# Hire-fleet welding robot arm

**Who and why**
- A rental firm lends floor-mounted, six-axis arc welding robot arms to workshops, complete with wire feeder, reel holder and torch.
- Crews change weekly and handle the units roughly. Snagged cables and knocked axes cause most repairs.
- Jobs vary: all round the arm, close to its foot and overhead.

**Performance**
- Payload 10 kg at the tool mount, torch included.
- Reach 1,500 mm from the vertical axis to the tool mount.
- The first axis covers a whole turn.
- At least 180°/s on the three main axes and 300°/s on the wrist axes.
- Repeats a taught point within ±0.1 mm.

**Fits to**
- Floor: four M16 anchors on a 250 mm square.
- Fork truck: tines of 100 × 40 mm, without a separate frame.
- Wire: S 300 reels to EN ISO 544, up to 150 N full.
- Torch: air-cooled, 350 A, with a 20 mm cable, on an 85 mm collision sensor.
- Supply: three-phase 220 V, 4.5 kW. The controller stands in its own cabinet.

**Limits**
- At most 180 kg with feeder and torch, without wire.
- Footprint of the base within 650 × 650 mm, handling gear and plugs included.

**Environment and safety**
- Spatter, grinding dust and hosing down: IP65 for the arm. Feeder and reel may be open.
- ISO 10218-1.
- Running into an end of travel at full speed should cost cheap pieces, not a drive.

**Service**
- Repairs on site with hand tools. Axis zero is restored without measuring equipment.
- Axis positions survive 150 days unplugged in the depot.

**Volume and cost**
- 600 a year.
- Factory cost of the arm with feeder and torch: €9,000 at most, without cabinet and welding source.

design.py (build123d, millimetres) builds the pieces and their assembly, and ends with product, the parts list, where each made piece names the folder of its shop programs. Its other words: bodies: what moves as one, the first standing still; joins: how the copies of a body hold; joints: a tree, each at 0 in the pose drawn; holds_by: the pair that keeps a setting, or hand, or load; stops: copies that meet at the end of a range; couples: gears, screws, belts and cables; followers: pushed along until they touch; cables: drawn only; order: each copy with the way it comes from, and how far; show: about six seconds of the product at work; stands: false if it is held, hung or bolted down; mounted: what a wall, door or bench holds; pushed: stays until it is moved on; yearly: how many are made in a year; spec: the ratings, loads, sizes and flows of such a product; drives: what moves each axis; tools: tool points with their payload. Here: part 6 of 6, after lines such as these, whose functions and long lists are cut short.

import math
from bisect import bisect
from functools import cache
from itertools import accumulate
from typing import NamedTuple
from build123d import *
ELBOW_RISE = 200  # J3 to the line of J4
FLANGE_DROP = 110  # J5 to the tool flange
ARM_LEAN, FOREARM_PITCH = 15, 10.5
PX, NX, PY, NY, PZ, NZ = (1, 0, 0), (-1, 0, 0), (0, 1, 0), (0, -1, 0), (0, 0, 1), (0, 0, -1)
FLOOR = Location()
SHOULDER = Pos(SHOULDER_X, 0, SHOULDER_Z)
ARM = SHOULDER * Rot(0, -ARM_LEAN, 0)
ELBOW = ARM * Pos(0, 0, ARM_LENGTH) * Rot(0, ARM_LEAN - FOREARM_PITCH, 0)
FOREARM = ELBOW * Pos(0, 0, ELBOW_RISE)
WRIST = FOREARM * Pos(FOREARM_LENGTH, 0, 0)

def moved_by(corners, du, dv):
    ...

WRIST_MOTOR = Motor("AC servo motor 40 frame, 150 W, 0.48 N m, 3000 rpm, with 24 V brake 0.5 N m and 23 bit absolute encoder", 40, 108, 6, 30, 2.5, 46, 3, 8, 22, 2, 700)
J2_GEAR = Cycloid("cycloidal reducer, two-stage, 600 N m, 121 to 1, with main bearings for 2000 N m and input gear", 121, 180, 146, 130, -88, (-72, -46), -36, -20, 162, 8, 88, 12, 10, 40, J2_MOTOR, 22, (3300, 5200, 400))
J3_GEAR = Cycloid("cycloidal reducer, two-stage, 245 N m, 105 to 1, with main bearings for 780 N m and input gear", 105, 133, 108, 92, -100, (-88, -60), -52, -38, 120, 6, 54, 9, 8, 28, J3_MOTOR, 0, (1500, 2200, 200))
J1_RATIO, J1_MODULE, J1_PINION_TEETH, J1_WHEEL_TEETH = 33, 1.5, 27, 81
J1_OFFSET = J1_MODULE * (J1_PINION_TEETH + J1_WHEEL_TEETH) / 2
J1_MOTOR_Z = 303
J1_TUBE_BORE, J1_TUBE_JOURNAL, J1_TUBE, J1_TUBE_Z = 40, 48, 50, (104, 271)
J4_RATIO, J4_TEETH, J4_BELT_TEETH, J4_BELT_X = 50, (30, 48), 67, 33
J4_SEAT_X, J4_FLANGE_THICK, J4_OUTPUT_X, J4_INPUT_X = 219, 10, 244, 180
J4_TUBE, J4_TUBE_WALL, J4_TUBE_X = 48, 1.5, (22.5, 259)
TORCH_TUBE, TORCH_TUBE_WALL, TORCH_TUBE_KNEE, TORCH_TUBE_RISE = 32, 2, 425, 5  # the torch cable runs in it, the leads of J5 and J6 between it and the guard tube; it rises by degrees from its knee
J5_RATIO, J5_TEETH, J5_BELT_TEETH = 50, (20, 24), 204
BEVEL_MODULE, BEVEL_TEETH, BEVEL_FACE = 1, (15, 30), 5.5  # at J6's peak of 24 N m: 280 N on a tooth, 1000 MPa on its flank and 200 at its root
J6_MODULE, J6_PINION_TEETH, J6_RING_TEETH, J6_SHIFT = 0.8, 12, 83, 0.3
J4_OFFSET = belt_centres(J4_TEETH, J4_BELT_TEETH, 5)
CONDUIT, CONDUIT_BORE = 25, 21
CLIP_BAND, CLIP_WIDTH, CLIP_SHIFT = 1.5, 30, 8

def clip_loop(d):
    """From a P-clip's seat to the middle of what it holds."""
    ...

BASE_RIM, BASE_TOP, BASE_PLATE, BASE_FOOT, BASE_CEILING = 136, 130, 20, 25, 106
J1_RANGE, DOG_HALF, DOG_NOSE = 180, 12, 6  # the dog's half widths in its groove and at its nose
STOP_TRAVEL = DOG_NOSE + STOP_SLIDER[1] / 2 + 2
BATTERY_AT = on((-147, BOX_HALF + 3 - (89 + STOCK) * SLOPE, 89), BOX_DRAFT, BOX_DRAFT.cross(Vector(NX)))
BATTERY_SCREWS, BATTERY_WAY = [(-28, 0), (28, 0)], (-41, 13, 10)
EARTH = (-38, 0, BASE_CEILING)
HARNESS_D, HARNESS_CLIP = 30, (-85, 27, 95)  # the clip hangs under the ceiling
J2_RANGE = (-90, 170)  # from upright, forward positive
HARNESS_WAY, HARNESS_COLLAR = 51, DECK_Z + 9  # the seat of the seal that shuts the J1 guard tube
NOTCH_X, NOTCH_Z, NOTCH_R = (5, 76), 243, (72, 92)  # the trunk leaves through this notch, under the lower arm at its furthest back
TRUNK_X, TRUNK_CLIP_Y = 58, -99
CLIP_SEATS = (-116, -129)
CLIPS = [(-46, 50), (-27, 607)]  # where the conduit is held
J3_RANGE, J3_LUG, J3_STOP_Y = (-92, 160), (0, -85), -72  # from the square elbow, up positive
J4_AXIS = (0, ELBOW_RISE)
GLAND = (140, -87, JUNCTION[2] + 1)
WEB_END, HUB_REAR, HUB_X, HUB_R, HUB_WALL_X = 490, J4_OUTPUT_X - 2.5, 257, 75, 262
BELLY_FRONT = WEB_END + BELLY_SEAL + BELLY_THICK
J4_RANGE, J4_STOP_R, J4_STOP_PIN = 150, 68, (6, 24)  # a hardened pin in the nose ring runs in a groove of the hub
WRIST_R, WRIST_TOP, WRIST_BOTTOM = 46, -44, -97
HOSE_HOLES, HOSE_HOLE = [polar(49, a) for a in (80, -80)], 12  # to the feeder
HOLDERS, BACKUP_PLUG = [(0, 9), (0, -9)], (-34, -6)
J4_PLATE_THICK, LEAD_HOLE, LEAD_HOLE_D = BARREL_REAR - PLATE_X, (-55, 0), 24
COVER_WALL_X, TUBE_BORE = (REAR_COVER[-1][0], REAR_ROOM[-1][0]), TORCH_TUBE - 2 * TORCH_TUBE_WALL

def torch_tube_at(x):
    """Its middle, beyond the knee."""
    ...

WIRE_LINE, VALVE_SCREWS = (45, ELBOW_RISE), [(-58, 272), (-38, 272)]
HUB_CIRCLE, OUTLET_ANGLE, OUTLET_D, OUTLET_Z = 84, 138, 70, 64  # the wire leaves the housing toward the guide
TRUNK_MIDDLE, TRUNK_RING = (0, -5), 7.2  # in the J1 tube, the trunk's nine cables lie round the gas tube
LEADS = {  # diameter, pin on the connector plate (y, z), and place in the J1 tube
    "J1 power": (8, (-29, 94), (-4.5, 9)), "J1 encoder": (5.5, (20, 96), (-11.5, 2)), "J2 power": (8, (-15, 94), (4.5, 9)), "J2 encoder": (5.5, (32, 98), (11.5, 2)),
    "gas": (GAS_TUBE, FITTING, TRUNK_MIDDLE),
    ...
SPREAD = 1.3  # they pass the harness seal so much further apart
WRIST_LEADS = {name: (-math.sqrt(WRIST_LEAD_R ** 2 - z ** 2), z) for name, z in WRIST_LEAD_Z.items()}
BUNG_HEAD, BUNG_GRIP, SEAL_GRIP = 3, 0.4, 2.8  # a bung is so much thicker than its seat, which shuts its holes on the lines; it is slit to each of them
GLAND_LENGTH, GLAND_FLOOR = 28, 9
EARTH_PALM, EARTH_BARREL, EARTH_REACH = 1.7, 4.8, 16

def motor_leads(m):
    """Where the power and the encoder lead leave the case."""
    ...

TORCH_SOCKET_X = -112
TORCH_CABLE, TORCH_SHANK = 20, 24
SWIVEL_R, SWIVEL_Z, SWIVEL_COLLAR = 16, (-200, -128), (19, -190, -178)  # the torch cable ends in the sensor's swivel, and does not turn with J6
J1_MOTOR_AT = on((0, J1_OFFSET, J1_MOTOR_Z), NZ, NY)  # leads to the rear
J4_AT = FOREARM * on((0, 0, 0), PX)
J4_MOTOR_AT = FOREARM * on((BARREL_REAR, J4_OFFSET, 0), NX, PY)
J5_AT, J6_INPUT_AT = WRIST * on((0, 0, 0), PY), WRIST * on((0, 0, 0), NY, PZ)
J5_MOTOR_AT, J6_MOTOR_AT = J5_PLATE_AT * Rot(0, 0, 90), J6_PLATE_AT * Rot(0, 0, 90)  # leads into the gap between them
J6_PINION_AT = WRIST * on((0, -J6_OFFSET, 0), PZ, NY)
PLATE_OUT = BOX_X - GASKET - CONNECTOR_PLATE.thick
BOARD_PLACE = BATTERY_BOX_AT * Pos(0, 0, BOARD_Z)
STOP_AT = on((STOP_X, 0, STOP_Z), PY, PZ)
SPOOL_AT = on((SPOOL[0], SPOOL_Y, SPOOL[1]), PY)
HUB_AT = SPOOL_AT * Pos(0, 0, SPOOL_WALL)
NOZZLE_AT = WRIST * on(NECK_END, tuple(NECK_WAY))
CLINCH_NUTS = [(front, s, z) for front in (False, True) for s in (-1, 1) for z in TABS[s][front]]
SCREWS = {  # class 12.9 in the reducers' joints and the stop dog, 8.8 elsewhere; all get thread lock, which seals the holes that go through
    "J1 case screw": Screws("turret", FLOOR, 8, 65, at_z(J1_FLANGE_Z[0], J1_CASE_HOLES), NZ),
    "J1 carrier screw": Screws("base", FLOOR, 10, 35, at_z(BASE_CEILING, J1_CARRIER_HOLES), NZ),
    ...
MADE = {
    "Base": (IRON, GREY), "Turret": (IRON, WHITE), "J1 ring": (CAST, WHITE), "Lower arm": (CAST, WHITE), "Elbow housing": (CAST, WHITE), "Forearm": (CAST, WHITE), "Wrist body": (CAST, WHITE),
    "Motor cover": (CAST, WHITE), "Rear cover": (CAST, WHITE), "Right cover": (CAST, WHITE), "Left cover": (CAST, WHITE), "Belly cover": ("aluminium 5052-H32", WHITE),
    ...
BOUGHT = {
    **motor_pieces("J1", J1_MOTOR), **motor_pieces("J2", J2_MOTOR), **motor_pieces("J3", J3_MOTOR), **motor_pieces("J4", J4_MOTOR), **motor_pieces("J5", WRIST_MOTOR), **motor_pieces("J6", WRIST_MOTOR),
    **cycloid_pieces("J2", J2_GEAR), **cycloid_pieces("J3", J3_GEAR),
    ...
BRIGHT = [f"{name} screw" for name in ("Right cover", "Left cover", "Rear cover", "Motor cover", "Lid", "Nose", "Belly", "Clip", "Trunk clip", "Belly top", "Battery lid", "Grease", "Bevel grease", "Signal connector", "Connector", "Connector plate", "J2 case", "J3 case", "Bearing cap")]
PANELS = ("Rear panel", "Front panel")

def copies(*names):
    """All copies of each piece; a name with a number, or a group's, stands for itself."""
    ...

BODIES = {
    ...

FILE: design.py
    "J6 input": ["J6 input shaft", "Input bearing inner ring", "Pilot bearing inner ring", "Bevel pinion", "J6 pulley", "J6 pulley key"],
    "J6 pinion": ["J6 pinion shaft", "Pinion thrust washer", "Pinion bearing needles", "Thrust bearing shaft washer", "Bevel shim", "Bevel wheel"],
    "flange": ["Tool flange", "J6 O-ring", "J6 ring gear", "J6 bearing inner ring", "Tool pin", "Torch adapter", "Sensor pin", "Collision sensor", "Sensor boot", "Torch neck", "Contact tip", "Gas nozzle"],
    "swivel": ["Cable swivel"],
}


def spot(frame, point=(0, 0, 0)):
    return [round(v, 3) for v in (frame * Pos(*point)).position]


def way(frame, direction):
    return [round(v, 6) for v in (frame * Pos(*direction)).position - frame.position]


def hinge(name, parent, moves, frame, axis, span=None):
    return {"name": name, "type": "hinge", "on": parent, "moves": moves, "at": spot(frame), "axis": way(frame, axis), **({"range": list(span)} if span else {})}


def put(names, frame=FLOOR, out=PZ, travel=100):
    return {"put": copies(*names.split(", ")), "from": way(frame, out), "travel": travel}


def lead(names, frame, *moves):
    """Several straight moves, from its place outward."""
    return {"put": copies(*names.split(", ")), "path": [way(frame, move) for move in moves]}


def first(names):
    return {"put": copies(*names.split(", "))}


def laid(names):
    return {"put": copies(*names.split(", ")), "in_place": "threaded"}


def screw_in(name, travel=None):
    s = SCREWS[name]
    return put(name, s.frame, s.way(s.spots[0]), travel or s.length + 20)


def screw_each(name, travel):
    """Screws that point different ways."""
    s = SCREWS[name]
    return [put(f"{name}-{k + 1}", s.frame, s.way(p), travel) for k, p in enumerate(s.spots)]


def group(name, *steps):
    return {"group": name, "steps": list(steps)}


def unit(name):
    """All parts of a bought unit."""
    return ", ".join(n for n in BOUGHT if n.startswith(name + " ") and BOUGHT[n]["bought"] == next(b for m, b in BOUGHT.items() if m.startswith(name + " "))["bought"])


def motor(axis):
    return f"{axis} motor, {axis} motor rotor"


def bearing(name):
    return f"{name} inner ring, {name} outer ring"


def arm_reducer(axis, frame):
    return [group(f"{axis} reducer", first(unit(f"{axis} reducer")), put(f"{axis} case O-ring", frame, NY, 30), put(f"{axis} carrier O-ring", frame, PY, 30)),
            put(f"@{axis} reducer", frame, PY, 60), screw_in(f"{axis} case screw")]


def arm_motor(axis, frame, plug):
    return [screw_in(f"{axis} carrier screw"), put(motor(axis), frame, PY, 90), screw_in(f"{axis} motor screw", 220), screw_in(f"{axis} input screw", 140), put(f"Arm plug-{plug}", frame, NY, 70)]


def panel(name):
    """An end panel with its clinch nuts."""
    return [first(name), *(put(f"Clinch nut-{k + 1}", ELBOW, (0, -s, 0), 10) for k, (front, s, _) in enumerate(CLINCH_NUTS) if PANELS[front] == name)]


def wrist_motor(axis, frame, plate, s):
    return [group(f"{axis} drive", first(motor(axis)), put(f"Wrist motor plate-{plate}", frame, PZ, 30), screw_in(f"{axis} motor screw"), put(f"{axis} motor pulley", frame, PZ, 30), *screw_each(f"{axis} motor set screw", 10)),
            put(f"@{axis} drive", frame, PZ, 140), put(", ".join(f"Plate washer-{4 * plate - k}" for k in range(4)), frame, PZ, 30), screw_in(f"{axis} plate screw")]


ORDER = [
    first("Base"), put("J1 guard tube", travel=40), put("Earth terminal", out=NZ, travel=30), put("Earth washer", out=NZ, travel=30), screw_in("Earth screw", 120), put("Grease plug-1", out=PX, travel=30), put("Grease plug-2", out=NY, travel=30),
    group("J1 stop", first("Stop slider"), put("J1 stop buffer-1", out=NY, travel=20), put("J1 stop buffer-2", out=PY, travel=20)),
    put("@J1 stop", travel=50), put("J1 stop pin", out=PY, travel=135), screw_in("Stop pin set screw"),
    # J1
    group("J1 reducer", first(unit("J1 reducer")), put("J1 carrier O-ring", out=NZ, travel=20), put("J1 wheel", travel=30), screw_in("J1 wheel screw"), put("J1 ring", travel=130), put("J1 case O-ring", travel=70)),
    group("turret", first("Turret"), put("J1 seal", out=NZ), put("J2 seal", out=PY, travel=40), put("@J1 reducer", out=NZ), screw_in("J1 case screw")),
    put("@turret", travel=170), screw_in("J1 carrier screw"),
    group("J1 drive", first(motor("J1")), put("J1 motor O-ring", out=NZ, travel=70), put("J1 pinion", out=NZ, travel=60), put("Pinion washer", out=NZ, travel=20), screw_in("J1 pinion screw")),
    put("@J1 drive", travel=220), screw_in("J1 motor screw", 200), put("Stop dog", out=PX, travel=30), screw_in("Stop dog screw"),
    lead("Harness seal", FLOOR, (0, 0, 14), (0, -8, 0), (10, 0, 16), (0, -110, 0)), put("Outlet plug-1", out=PY, travel=20), put("Outlet plug-2", travel=20), put("Trunk clip", travel=30), screw_in("Trunk clip screw"),
    # J2 and J3
    group("lower arm", first("Lower arm"), *arm_reducer("J2", ARM), *arm_reducer("J3", ARM), put("Stop buffer-1, Stop buffer-2", ARM, PX, 20), put("Stop buffer-3, Stop buffer-4", ARM, NX, 20)),
    put("@lower arm", out=NY), *arm_motor("J2", SHOULDER, 1),
    group("J4 reducer", first(unit("J4 reducer")), put("J4 O-ring", FOREARM, NX, 50), put("J4 drive tube", FOREARM, NX, 20), screw_in("Drive tube screw", 170)),
    group("J4 drive", first("J4 motor plate"), put(bearing("J4 bearing"), FOREARM, PX, 20), put(motor("J4"), FOREARM, PX, 50), put("J4 motor washer", FOREARM, NX, 20), screw_in("J4 motor screw"),
          put("J4 motor pulley", FOREARM, NX, 30), *screw_each("J4 motor set screw", 12), put("J4 shroud", FOREARM, PX, 130), screw_in("Shroud screw", 140), put("Elbow lead clamp", FOREARM, PX, 20)),
    group("nose", first("Nose ring"), put("J4 seal", FOREARM, PX, 20), put("J4 stop pin", FOREARM, PX, 20)),
    group("elbow", first("Elbow housing"), put("J3 seal", out=PY, travel=70), put("J3 pressure ring", out=PY, travel=70), put("Outlet plug-3", ELBOW, NZ, 20), put("Plate dowel", FOREARM, NX, 20), put("Conduit gland", ELBOW, NZ, 20),
          put("@J4 reducer", FOREARM, PX, 210), screw_in("J4 case screw"), put("@nose", FOREARM, PX, 50), screw_in("Nose screw"),
          put("@J4 drive", FOREARM, NX, 170), put("J4 pulley", FOREARM, NX, 30), *screw_each("J4 pulley set screw", 80), laid("J4 belt"), put("Hose sleeve", FOREARM, NX, 30)),
    put("@elbow", out=PY), *arm_motor("J3", ELBOW, 2),
    # J4, J5 and J6
    put("Forearm", FOREARM, PX, 30), screw_in("J4 output screw", 520), put("J4 guard tube", FOREARM, NX, 260), put("Bush post", FOREARM, NX, 20), put("Guard tube bush", FOREARM, NX, 20), screw_in("Bush screw"),
    group("cable tube", first("Torch cable tube"), put("Forearm lead clamp", FOREARM, NX, 280)), put("@cable tube", FOREARM, PX, 760),
    group("pinion shaft", first("J6 pinion shaft"), put("Pinion thrust washer", WRIST, PZ, 80)),
    group("sleeve", first("Bearing sleeve"), *(put(f"Pinion bearing cup-{k}, Pinion bearing needles-{k}", WRIST, out, 20) for k, out in ((1, NZ), (2, PZ))), put("@pinion shaft", WRIST, NZ, 80),
          put(unit("Thrust bearing"), WRIST, PZ, 25), put("Bevel shim", WRIST, PZ, 25)),
    group("bearing cap", first("J6 bearing cap"), put("J6 seal", WRIST, NZ, 15), put("Cap O-ring", WRIST, PZ, 10)),
    group("ring gear", first("J6 ring gear"), put("J6 O-ring", WRIST, PZ, 10)),
    group("tool flange", first("Tool flange"), put("Tool pin", WRIST, NZ, 20)),  # the dowel is pressed in on the bench, so the J6 bearing takes none of the force
    group("wrist", first("Wrist body"), put("J6 guard sleeve", WRIST, NZ, 70), put(bearing("Pilot bearing"), WRIST, NY, 40), put("@sleeve", WRIST, PZ, 140), put("@ring gear", WRIST, NZ, 40),
          put(bearing("J6 bearing"), WRIST, NZ, 20), put("@bearing cap", WRIST, NZ, 20), screw_in("Bearing cap screw"), put("@tool flange", WRIST, NZ, 20), screw_in("Flange screw"),
          screw_in("Sleeve set screw", 45), put("Sealing cap", WRIST, PZ, 15), *screw_each("Grease screw", 15), *screw_each("Bevel grease screw", 15)),
    put("@wrist", WRIST, PX, 120), put(unit("J5 reducer"), WRIST, PY, 50), screw_in("J5 case screw"), screw_in("J5 output screw", 120),
    lead("Bevel wheel", WRIST, (0, 0, 10.5), (0, -50, 0)), screw_in("Bevel wheel set screw", 35),
    group("trunnion", first("Trunnion"), put(bearing("J5 bearing"), WRIST, PY, 20), put(bearing("Input bearing"), WRIST, PY, 20),
          group("input shaft", first("J6 input shaft"), put("Bevel pinion", WRIST, PY, 45), screw_in("Bevel pinion set screw", 10)), put("@input shaft", WRIST, PY, 50)),
    put("@trunnion", WRIST, NY, 50), screw_in("Trunnion screw"), put("J6 pulley key", J6_INPUT_AT, PX, 20), put("J6 pulley", WRIST, NY, 30), *screw_each("J6 pulley set screw", 25), put("J5 pulley", WRIST, PY, 30), *screw_each("J5 pulley set screw", 10),
    *wrist_motor("J5", J5_MOTOR_AT, 1, 1), *wrist_motor("J6", J6_MOTOR_AT, 2, -1), laid("J5 belt"), laid("J6 belt"),
    # harness and covers
    put("Harness clip", out=NZ, travel=100), screw_in("Harness clip screw", 120), put("Conduit clip", out=NY, travel=70), screw_in("Clip screw", 60),
    group("connector", first("Connector plate"), put("Connector housing", out=NX, travel=40), screw_in("Connector screw"), put("Signal connector", out=NX, travel=40), screw_in("Signal connector screw"),
          put("Gas fitting", out=NX, travel=30)),
    put("Connector gasket", out=NX, travel=20), put("@connector", out=NX, travel=50), screw_in("Connector plate screw"), put("Connector hood", out=NX, travel=50),
    put("Battery gasket", BATTERY_AT, PZ, 20), put("Battery box", BATTERY_AT, PZ, 20), screw_in("Battery box screw", 40), put("Battery board", BATTERY_AT, PZ, 30), screw_in("Board screw", 30), put("Battery lid", BATTERY_AT, PZ, 20), screw_in("Battery lid screw"),
    put("Motor cover gasket", out=PY, travel=130), put("Motor cover", out=PY, travel=130), screw_in("Motor cover screw", 150),
    put("Junction gasket", out=NY, travel=20), put("Junction lid", out=NY, travel=20), screw_in("Lid screw"),
    group("tube bearing", first("Tube bearing"), put("Tube seal", FOREARM, PX, 15)),
    group("rear cover", first("Rear cover"), put("Hose grommet, Cable grommet", FOREARM, NX, 20), put("@tube bearing", FOREARM, NX, 20), screw_in("Tube bearing screw", 50)),
    put("Rear gasket", FOREARM, NX, 60), put("@rear cover", FOREARM, NX, 60), screw_in("Rear cover screw"),
    group("belly cover", first("Belly cover"), put("Belly grommet", FOREARM, PX, 15), put("Belly seal", FOREARM, NX, 140)), lead("@belly cover", FOREARM, (45, 0, 0), (0, 0, -120)), screw_in("Belly screw"), screw_in("Belly top screw"),
    put("Right gasket", out=NY, travel=30), put("Right cover", out=NY, travel=30), screw_in("Right cover screw"), put("Left gasket", out=PY, travel=30), put("Left cover", out=PY, travel=30), screw_in("Left cover screw"),
    # welding gear
    put("Shelf bracket", ELBOW, NX, 130), screw_in("Ledge screw with thread lock"), put("Feeder shelf", ELBOW, PZ, 30), put("Insulating plate", ELBOW, PZ, 30), put("Wire feeder", ELBOW, PZ, 30), screw_in("Feeder screw"),
    group("rear panel", *panel("Rear panel"), put("Gas valve", ELBOW, PX, 30), screw_in("Valve screw"), put("Lead gland", ELBOW, NX, 20), put("Gland nut", ELBOW, PX, 20)),
    put("@rear panel", ELBOW, NX, 60), group("front panel", *panel("Front panel")), put("@front panel", ELBOW, PZ, 220), screw_in("Panel screw"),
    group("hood", first("Feeder hood"), put("Hatch nut", ELBOW, NY, 10)), put("@hood", ELBOW, PZ, 230), screw_in("Right hood screw"), screw_in("Left hood screw"),
    put("Feeder hatch", ELBOW, PY, 20), put("Thumb screw", ELBOW, PY, 20),
    group("spool", first("Spool bracket"), put("Spool housing", out=PY), put("Outlet trim", SPOOL_AT * Rot(0, 0, -OUTLET_ANGLE), PX, 20), put("Spool hub, Hub sleeve", out=PY, travel=130), screw_in("Hub screw")), put("@spool", out=PY, travel=30), screw_in("Spool bracket screw with thread lock"),
    put("Wire reel", out=PY, travel=130), put("Hub nut", out=PY, travel=30), put("Spool lid", out=PY, travel=30), put("Star knob", out=PY, travel=30),
    group("adapter", first("Torch adapter"), put("Sensor pin", WRIST, NZ, 20)),
    put("@adapter", WRIST, NZ, 20), screw_in("Adapter screw"), put("Collision sensor, Cable swivel", WRIST, NZ, 20), screw_in("Sensor screw", 100), put("Sensor boot", WRIST, NZ, 90),
    put("Torch neck", WRIST, NZ, 40), screw_in("Torch clamp screw"), put("Contact tip", NOZZLE_AT, PZ, 20), put("Gas nozzle", NOZZLE_AT, PZ, 80),
    put("Fork bracket-1, Mirrored fork bracket-1", out=NY, travel=30), screw_in("Right bracket screw"), put("Fork bracket-2, Mirrored fork bracket-2", out=PY, travel=30), screw_in("Left bracket screw"),
]
ELBOW_ANGLE = FOREARM_PITCH - ARM_LEAN
J5_RANGE, WRIST_ANGLE = (-135, 90), -90


def geared(follows, drive, ratio, *between, **how):
    return {"follows": follows, "drive": drive, **({"ratio": ratio} if ratio else {}), "between": copies(*between), **how}


def drive(axis, rated, peak, speed, **how):
    return {"joint": axis, "by": copies(*motor(axis).split(", ")), "rated": rated, "peak": peak, "speed": speed, "brake": True, **how}


def joined(how, *pairs):
    return [[*copies(*pair.split(", ")), how] for pair in pairs]


def route(body, frame, radius, *corners):
    """Marks (body, point, way) along straights, with bends of that radius at the corners between."""
    points = [(frame * Pos(*c)).position for c in corners]
    ways = [(b - a).normalized() for a, b in zip(points, points[1:])]
    marks = [(points[0], ways[0])]
    for p, way_in, way_out in zip(points[1:], ways, ways[1:]):
        half = math.radians(way_in.get_angle(way_out) / 2)
        leg, middle = radius * math.tan(half), (p + (way_out - way_in).normalized() * radius * (1 / math.cos(half) - 1), (way_in + way_out).normalized())
        marks += [(p - way_in * leg, way_in), *[middle] * (half > math.radians(25)), (p + way_out * leg, way_out)]
    marks.append((points[-1], ways[-1]))
    return [(body, p, w) for (p, w), after in zip(marks, [*marks[1:], None]) if not after or (after[0] - p).length > 3]


def held(body, frame, point, direction):
    return [(body, (frame * Pos(*point)).position, Vector(way(frame, direction)).normalized())]


def carried(offset, marks):
    """An offset, square to the first mark, as it is carried along them without twist."""
    offsets = [Vector(offset)]
    for (_, _, a), (_, _, b) in zip(marks, marks[1:]):
        offsets.append(offsets[-1] - (a + b) * (offsets[-1].dot(b) / (1 + a.dot(b))))
    return offsets


def beside(marks, offset, backward=False):
    """A cable of the bundle that follows the marks; its offset holds at the first of them, or at the last."""
    offsets = carried(offset, marks[::-1])[::-1] if backward else carried(offset, marks)
    return [(body, p + by, w) for (body, p, w), by in zip(marks, offsets)]


def handed(marks, count, body):
    """A free loop: so many marks stay with their link, the next goes with neither, and the rest go with body."""
    return marks[:count] + [(body, p, w) for _, p, w in marks[count + 1:]]


def cable(d, finish, *runs):
    return {"d": d, "finish": finish, "through": [[body, spot(FLOOR, p), way(FLOOR, w)] for run in runs for body, p, w in run]}


SHEATH, GAS = "#1b1b1e plastic", "#202024 rubber"
BEND = 3.1  # a cable's radius, in diameters
PINS_X, (CLIP_Y, TOP_CLIP_Y), OVER_SEAL = PLATE_OUT + 18, (y - clip_loop(CONDUIT) for y in CLIP_SEATS), HARNESS_COLLAR + BUNG_HEAD + 1
HARNESS_Z, TRUNK_Z, TRUNK_MOUTH = HARNESS_CLIP[2] - clip_loop(HARNESS_D), NOTCH_Z + clip_loop(CONDUIT), TRUNK_CLIP_Y + CLIP_WIDTH / 2 - CLIP_SHIFT
# The clip holds the bundle in the base, the harness seal in the turret: it takes J1's half turn as twist in the 690 mm between them, round a slack loop and up the tube, 260 degrees a metre
BASE_LOOP = [*route("base", FLOOR, 40, (HARNESS_CLIP[0] + CLIP_SHIFT - CLIP_WIDTH / 2, 0, HARNESS_Z), (-34, 0, HARNESS_Z), (-22, -80, 42), (80, -80, 30), (80, 80, 30), (0, 80, 30), (0, 0, 30), (0, 0, 70)),
             *held("turret", FLOOR, (0, 0, J1_TUBE_Z[1]), PZ)]
TRUNK_START = [SPREAD * v for v in TRUNK_MIDDLE]
TO_CONDUIT = route("turret", FLOOR, 29, (*TRUNK_START, OVER_SEAL), (*TRUNK_START, OVER_SEAL + 29), (38, -48, OVER_SEAL + 29), (TRUNK_X, -75, TRUNK_Z), (TRUNK_X, TRUNK_MOUTH - 4, TRUNK_Z))
# The conduit passes under the lower arm's sweep, and its two free loops, about 500 mm each, keep their radius through the whole ranges of J2 and J3
CONDUIT_BEND = 3 * CONDUIT
J2_LOOP = route("turret", FLOOR, CONDUIT_BEND, (TRUNK_X, TRUNK_MOUTH, TRUNK_Z), (TRUNK_X, -298, TRUNK_Z), (172, -298, 357), (172, -186, 357), spot(ARM, (CLIPS[0][0], CLIP_Y, -16)), spot(ARM, (CLIPS[0][0], CLIP_Y, CLIPS[0][1])))
UP_THE_ARM = route("lower arm", ARM, CONDUIT_BEND, (CLIPS[0][0], CLIP_Y, CLIPS[0][1]), (CLIPS[0][0], CLIP_Y, 85), (-84, CLIP_Y, 230), (-84, CLIP_Y, 400), (-42, -122, 520), (CLIPS[1][0], TOP_CLIP_Y, 578), (CLIPS[1][0], TOP_CLIP_Y, CLIPS[1][1]))
J3_LOOP = route("lower arm", FLOOR, CONDUIT_BEND, *(spot(ARM, (CLIPS[1][0], TOP_CLIP_Y, z)) for z in (CLIPS[1][1], 651)),
                *(spot(ELBOW, p) for p in ((-23, -192, 97), (86, -295, 65), (165, -177, 18), (*GLAND[:2], 91), (*GLAND[:2], GLAND[2] - GLAND_FLOOR))))
BESIDE, TORCH_BEND, TORCH_SHIFT = TORCH_CABLE / 2 + 2, 106, (-75, -16)


def from_base(name, *beyond):
    """From its pin, with the bundle up the J1 guard tube and through the harness seal, and on over the turret, or into the conduit."""
    d, pin, (u, v) = LEADS[name]
    start = held("base", FLOOR, (PLATE_OUT + 8 if name == "gas" else PINS_X, *pin), PX)
    aside = Vector(u, v) - Vector(TRUNK_MIDDLE)
    onward = route("turret", FLOOR, BEND * d, (SPREAD * u, SPREAD * v, OVER_SEAL), (SPREAD * u, SPREAD * v, beyond[0]), *beyond[1:]) if beyond else beside(TO_CONDUIT, SPREAD * aside)[:6] + beside(TO_CONDUIT, aside)[6:]
    return cable(d, GAS if name == "gas" else SHEATH, start, beside(BASE_LOOP, (u, v, 0), backward=True)[:-1], held("turret", FLOOR, (SPREAD * u, SPREAD * v, J1_TUBE_Z[1]), PZ), onward)


def from_box(name, z, *beyond):
    """Out of the conduit, up to z in the junction box, and with one free bend into the barrel of the elbow."""
    d, _, (u, v) = LEADS[name]
    x, y = GLAND[0] + v - TRUNK_MIDDLE[1], GLAND[1] + u - TRUNK_MIDDLE[0]
    return d, GAS if name == "gas" else SHEATH, route("elbow", ELBOW, BEND * d, (x, y, GLAND[2] - GLAND_FLOOR), (x, y, z), *beyond)


def to_wrist(name, *beyond):
    """Through the clamp in the motor plate, round the guard tube's bush, and beside the torch cable tube to the clamp in the forearm. The loop gives the 6 mm that it needs to follow J4."""
    (y, z), turn = WRIST_LEADS[name], COVER_WALL_X[1] + 3
    up = ELBOW_RISE + z
    return cable(*from_box(name, up, (116, LEAD_HOLE[0], up), (turn, LEAD_HOLE[0], up), (turn, y, up), (J4_TUBE_X[0] + 8, y, up)),
                 held("forearm", FOREARM, (J4_OUTPUT_X - 2, y, z), PX), route("forearm", FOREARM, BEND * LEADS[name][0], (HUB_WALL_X + 5, y, z), (HUB_WALL_X + 22, y, z), *beyond))


def wrist_lead(frame, which):
    return tuple((FOREARM.inverse() * frame * Pos(motor_leads(WRIST_MOTOR)[which])).position)


J5_POWER, J5_ENCODER, J6_POWER, J6_ENCODER = (wrist_lead(frame, which) for frame in (J5_MOTOR_AT, J6_MOTOR_AT) for which in (0, 1))
UPPER_HOSE, LOWER_HOSE = moved_by(HOSE_HOLES, *J4_AXIS)
TORCH_RUN_MARKS = [*route("elbow", ELBOW, TORCH_BEND, (TORCH_SOCKET_X, *WIRE_LINE), (TORCH_SHIFT[0], *WIRE_LINE), (TORCH_SHIFT[1], *J4_AXIS), (70, *J4_AXIS)),
                   *route("forearm", FOREARM, 300, (J4_TUBE_X[1], 0, 0), (TORCH_TUBE_KNEE, 0, 0), torch_tube_at(BELLY_FRONT + 10)), *held("forearm", FOREARM, (620, 0, 30), PX),
                   *held("wrist", WRIST, (0, 0, WRIST_TOP - 6), NZ), *held("wrist", WRIST, (0, 0, WRIST_BOTTOM), NZ)]
TORCH_END = held("swivel", WRIST, (0, 0, SWIVEL_Z[1]), NZ)  # neither J4 nor J6 twists the cable: it lies free in its tube, and the swivel turns

BACKUP_RUN = route("base", FLOOR, 9.6, *(spot(BOARD_PLACE, p) for p in ((*BACKUP_PLUG, 8), (*BACKUP_PLUG, 19), (*BATTERY_WAY[:2], 19), (*BATTERY_WAY[:2], -42))), (-140, 41, 90), (PINS_X, 41, 90))
# Electrics. The cabinet (three-phase 220 V, 4.5 kVA) holds the six servo amplifiers, the brake relays and the two-channel stop chain, which
# cuts the amplifiers' supply and drops all brakes. Power reaches the arm through the heavy connector on the base, signals through the round one.
# Rails: motor phases 220 V from the amplifiers; brakes 24 V 3 A from the brake relays; encoders 5 V 1.2 A from the amplifiers;
#   encoder backup 3.6 V 1 mA from the battery board, whose two cells last 200 days of standstill and are changed one after the other; feeder and valve 24 V 5 A from the welding source; sensor 24 V 20 mA from the stop chain.
# Heavy connector, 22 contacts and earth: J1 and J2 on six of 40 A; J3, J4 and the feeder motor on eight of 16 A; J5, J6 and the valve on eight of 10 A.
# Round connector, 54 of 55 contacts: 12 for the brakes, 36 for the encoders, 4 for the feeder's encoder, 2 for the sensor.
# The trunk has no joint: it is drawn through the gland with its contacts crimped on, and they are then clicked into the motors' keyed plugs.
# J1, J2: amplifiers 1 and 2, 7.5 and 9 A rated, 22.5 and 27 A peak; own power cables (4 x 1.5 and 2 x 0.5 mm2 for the brake) and encoder cables (3 pairs) up the J1 tube.
# J3: amplifier 3, 4.2 A, 12.6 A peak; 4 x 0.75 and brake pair, and encoder pairs, in the trunk, then from the junction box down the neck.
# J4: amplifier 4, 2.8 A, 8.4 A peak; 4 x 0.5 and brake pair, and encoder pairs, in the trunk, then across the barrel.
# J5, J6: amplifiers 5 and 6, 1.4 A, 4.2 A peak; 4 x 0.3 and brake pair, and encoder pairs, in the trunk, then between the J4 guard tube and the torch cable tube.
# Feeder motor, its encoder and the gas valve: the welding source's feeder outputs; in the trunk, then out of the rear cover.
# Collision sensor: an input of the stop chain; in the trunk and the feeder cable, then its own lead beside the torch cable, to the slip rings of the swivel.
# Protection: a 20 A breaker feeds the cabinet, each amplifier trips on its motor's overload, the 24 V rails have fuses, and each cell has its own on the board.
# Earth: a green and yellow core to each motor, and so to turret, elbow and forearm; the base has its own earth screw, and the connector's housing earths its plate.
# The welding lead (50 mm2, through the lead gland to the torch socket) and the wire guide (spool bracket to rear panel) come with the welding source and clip to the lower arm's pads.
CABLES = [
    cable(CONDUIT, SHEATH, handed(J2_LOOP, 4, "lower arm")[:-1], UP_THE_ARM[:-1], handed(J3_LOOP, 6, "elbow")),  # the trunk
    *(from_base(name) for name in LEADS if name[:2] not in ("J1", "J2")),
    from_base("J1 power", 318, (-85, 20, 318), (-85, J1_OFFSET, 340), (-85, J1_OFFSET, 379)),
    from_base("J1 encoder", 307, (-38, 10, 307), (-68, 10, 307), (-68, 10, J1_MOTOR_Z + 162), (-68, J1_OFFSET - 9, J1_MOTOR_Z + 162)),
    from_base("J2 power", 318, (78, 14, 318), (90, 117, 308), (133, 117, 308)),
    from_base("J2 encoder", 307, (38, 12, 307), (72, 12, 307), (72, 193, 328), (140, 193, 328)),
    *(cable(1.5, colour, beside(BACKUP_RUN, Vector(way(BOARD_PLACE, PY)) * by)) for colour, by in (("#c0281e plastic", 1.25), (SHEATH, -1.25))),  # both leads of the backup cells
    cable(3.5, "#7fae2c plastic", route("base", FLOOR, 12, (EARTH[0] - EARTH_REACH, 0, BASE_CEILING - 2.5), (-64, 0, BASE_CEILING - 2.5), (-76, 0, 98), (-136, -8, 98), (-150, -10, 104), (PINS_X, -10, 104))),  # earth of the base
    cable(*from_box("J3 power", 198, (144, -46, 198), (134, -36, 156), (80, 12, 95), (18, 12, 52), (10, 36, 45), (10, 71, 45))),
    cable(*from_box("J3 encoder", 190, (137, -52, 190), (124, -36, 158), (72, 12, 99), (4, 12, 54), (-15, 40, 45), (-15, 105, 45), (-6, 128, 42))),
    cable(*from_box("J4 power", 204, (138, -42, 204), (134, -34, 160), (115, 20, 158), (115, J4_OFFSET - 8, 165))),
    cable(*from_box("J4 encoder", 192, (151, -50, 192), (151, -34, 158), (151, 36, 158), (162, J4_OFFSET - 5, 165))),
    to_wrist("J5 power", (392, -34, -3), (392, *J5_POWER[1:]), J5_POWER),
    to_wrist("J5 encoder", (391, -36, -8), (391, *J5_ENCODER[1:]), J5_ENCODER),
    to_wrist("J6 power", (379, -30, 3), (379, *J6_POWER[1:]), J6_POWER),
    to_wrist("J6 encoder", (385.5, -22, 14), (385.5, *J6_ENCODER[1:]), J6_ENCODER),
    cable(*from_box("feeder", 193, (128, -50, 186), (112, -36, 160), (94, *LOWER_HOSE), (-12, *LOWER_HOSE), (-70, 58, 150), (-108, 50, 150), (-112, 0, 160), (-143, -27, 185))),  # motor, encoder, valve and sensor
    cable(*from_box("gas", 214, (132, -52, 220), (122, -24, 244), (96, *UPPER_HOSE), (-12, *UPPER_HOSE), (-66, 58, 242), (-112, 50, 246), (-112, -48, 272), (-239, -48, 272))),  # to the valve
    cable(6, GAS, route("elbow", ELBOW, 19, (-262, -48, 250), (-262, -48, 140), (-244, 44, 140), (-120, WIRE_LINE[0], 140), (-120, WIRE_LINE[0], WIRE_LINE[1] - 15))),  # valve to torch socket
    cable(3, SHEATH, route("elbow", ELBOW, 10, (-180, -69, 217), (-180, -69, 298), (-251, -48, 298))),  # valve coil
    cable(TORCH_CABLE, SHEATH, TORCH_RUN_MARKS, TORCH_END),  # torch cable: current, liner and gas
    cable(3, SHEATH, beside(TORCH_RUN_MARKS + TORCH_END, Vector(way(ELBOW, PZ)) * BESIDE)),  # lead of the collision sensor, tied to the torch cable
]


product = {
    "name": "Six-axis arc welding robot arm, 10 kg, 1500 mm",
    "yearly": 600,
    "pieces": {**{name: {"folder": name.lower().replace(" ", "_"), "material": material, "finish": finish} for name, (material, finish) in MADE.items()},
               **BOUGHT, **{name: {"bought": f"{s.standard} M{s.d}x{s.length}", **({"finish": "zinc steel"} if name in BRIGHT else {})} for name, s in SCREWS.items()}},
    "bodies": {body: copies(*names, *(n for n, s in SCREWS.items() if s.body == body)) for body, names in BODIES.items()},
    "joins": [  # bearings, dowels, clinch nuts, grommets and shaft seals are drawn without the oversize that they are sold with, and the liquid sealant on metal joint faces isn't drawn
        *joined("press", "J1 guard tube, Base", "Outlet trim, Spool housing", "Sealing cap, Wrist body", "J1 seal, Turret", "J2 seal, Turret", "J3 seal, Elbow housing", "J4 seal, Nose ring", "J4 stop pin, Nose ring", "J6 pulley key, J6 input shaft", "J6 guard sleeve, Wrist body", "J6 seal, J6 bearing cap", "Plate dowel-1, Elbow housing", "Plate dowel-2, Elbow housing", "Tool pin, Tool flange", "Sensor pin, Torch adapter",
                "Tube seal, Tube bearing", "Harness seal, Turret", "Elbow lead clamp, J4 motor plate", "Forearm lead clamp, J4 guard tube", "Torch cable tube, Forearm lead clamp",
                "J4 bearing outer ring, J4 motor plate", "J4 bearing inner ring, J4 drive tube", "J5 bearing outer ring, Forearm", "J5 bearing inner ring, Trunnion",
                "Input bearing outer ring, Trunnion", "Input bearing inner ring, J6 input shaft", "Pilot bearing outer ring, Wrist body",
                *(pair for k in (1, 2) for pair in (f"Pinion bearing cup-{k}, Bearing sleeve", f"Hatch nut-{k}, Feeder hood", f"Hose sleeve-{k}, J4 motor plate")),
                *(f"Clinch nut-{k + 1}, {PANELS[front]}" for k, (front, *_) in enumerate(CLINCH_NUTS))),
        *joined("glue", "J4 guard tube, Forearm", "Bevel pinion, J6 input shaft", "Bevel wheel, J6 pinion shaft", "Thrust bearing housing washer, Bearing sleeve",
                "J1 stop buffer-1, Stop slider", "J1 stop buffer-2, Stop slider"),  # retaining compound
        *joined("glue", "Belly seal, Belly cover"),
    ],
    "joints": [
        hinge("J1", "base", "turret", FLOOR, PZ, (-J1_RANGE, J1_RANGE)),  # the ranges are the controller's; the hard stops of J1 to J4 lie just beyond them
        hinge("J2", "turret", "lower arm", SHOULDER, PY, [end + ARM_LEAN for end in J2_RANGE]),
        hinge("J3", "lower arm", "elbow", ELBOW, NY, [end - ELBOW_ANGLE for end in J3_RANGE]),
        hinge("J4", "elbow", "forearm", FOREARM, PX, (-J4_RANGE, J4_RANGE)),
        hinge("J5", "forearm", "wrist", WRIST, NY, [end - WRIST_ANGLE for end in J5_RANGE]),
        hinge("J6", "wrist", "flange", WRIST, PZ, (-360, 360)),
        {**hinge("J1 stop", "base", "J1 stop", STOP_AT, PZ, (-STOP_TRAVEL, STOP_TRAVEL)), "type": "slide"},
        hinge("swivel", "flange", "swivel", WRIST, PZ),  # the torch cable holds it still
        {**hinge("reel", "turret", "reel", HUB_AT, PZ), "holds_by": copies("Spool hub", "Hub sleeve")},
        *(hinge(body, parent, body, frame, axis) for body, parent, frame, axis in (
            ("J1 input", "turret", FLOOR, PZ), ("J1 rotor", "turret", J1_MOTOR_AT, NZ), ("J2 rotor", "turret", SHOULDER, PY), ("J3 rotor", "elbow", ELBOW, NY),
            ("J4 input", "elbow", J4_AT, PZ), ("J4 rotor", "elbow", J4_MOTOR_AT, NZ), ("J5 input", "forearm", WRIST, NY), ("J5 rotor", "forearm", J5_MOTOR_AT, NZ),
            ("J6 pinion", "wrist", J6_PINION_AT, PZ), ("J6 input", "wrist", WRIST, NY), ("J6 rotor", "forearm", J6_MOTOR_AT, PZ))),
    ],
    "stops": [{"joint": "J1 stop", "at": s * STOP_TRAVEL, "between": copies(f"J1 stop buffer-{k}", "Base")} for k, s in ((1, -1), (2, 1))],

    "followers": [{"joint": "J1 stop", "between": copies("Stop slider", "Stop dog"), "pushed": True}],
    "couples": [
        geared("J1 input", "J1", J1_RATIO, "J1 reducer centre gear", "J1 reducer case", unit=True),
        geared("J1 rotor", "J1 input", -J1_WHEEL_TEETH / J1_PINION_TEETH, "J1 pinion", "J1 wheel"),
        geared("J2 rotor", "J2", -J2_GEAR.ratio, "J2 reducer input gear", "J2 reducer case", unit=True),
        geared("J3 rotor", "J3", J3_GEAR.ratio, "J3 reducer input gear", "J3 reducer carrier", unit=True),
        geared("J4 input", "J4", -J4_RATIO, "J4 reducer wave generator", "J4 reducer output", unit=True),
        geared("J4 rotor", "J4 input", None, "J4 motor pulley", "J4 pulley", belt="J4 belt-1"),
        geared("J5 input", "J5", -J5_RATIO, "J5 reducer wave generator", "J5 reducer output", unit=True),
        geared("J5 rotor", "J5 input", None, "J5 motor pulley", "J5 pulley", belt="J5 belt-1"),
        geared("J6 pinion", "J6", -J6_RING_TEETH / J6_PINION_TEETH, "J6 pinion shaft", "J6 ring gear"),
        geared("J6 input", "J6 pinion", BEVEL_TEETH[1] / BEVEL_TEETH[0], "Bevel pinion", "Bevel wheel"),
        geared("J6 rotor", "J6 input", None, "J6 motor pulley", "J6 pulley", belt="J6 belt-1"),  # J5 turns this belt too, which the controller takes out
    ],
    # At these speeds the motors turn 4000 to 4900 rpm, within their top speeds of 4500 (J1, J2) and 6000 rpm.
    "drives": [drive("J1", 400, 1100, 245), drive("J2", 600, 1500, 210), drive("J3", 210, 560, 250), drive("J4", 70, 170, 330), drive("J5", 22, 56, 460), drive("J6", 15, 24, 700, **{"with": "J5"})],
    "tools": [{"on": "Tool flange-1", "at": spot(WRIST, (0, 0, -FLANGE_DROP)), "payload_kg": 10}],
    "cables": CABLES,
    "order": ORDER,
    "show": [
        {"move": {"J1": -50, "J2": 40, "J3": -25, "J4": 25, "J5": 35, "J6": -60}, "seconds": 1.5},
        {"move": {"J1": 20, "J2": 45, "J3": -18, "J4": -25, "J5": 30, "J6": 90}, "seconds": 2.5, "steady": True},
        {"move": {"J1": 45, "J2": 15, "J3": 15, "J4": -60, "J5": 120, "J6": 200}, "seconds": 1},
        {"move": {"J1": 0, "J2": 0, "J3": 0, "J4": 0, "J5": 0, "J6": 0}, "seconds": 1.2},
    ],
    "stands": False,
    "mounted": ["Base-1"],
    # IP65 holds for the arm: its rooms are shut by gaskets, seals and grommets, and the base by the plate that it is bolted to with sealant. The feeder box and the spool housing are open, as welding gear is.
    "spec": {"grams": 160000, "volts": 220, "watts": 4500, "ip": 65,  # 145 kg of robot, and an estimated 15 kg of feeder, spool housing and torch
             "loads": [{"on": "Spool hub-1", "newtons": 150, "way": list(NZ)}]},  # a full reel
}
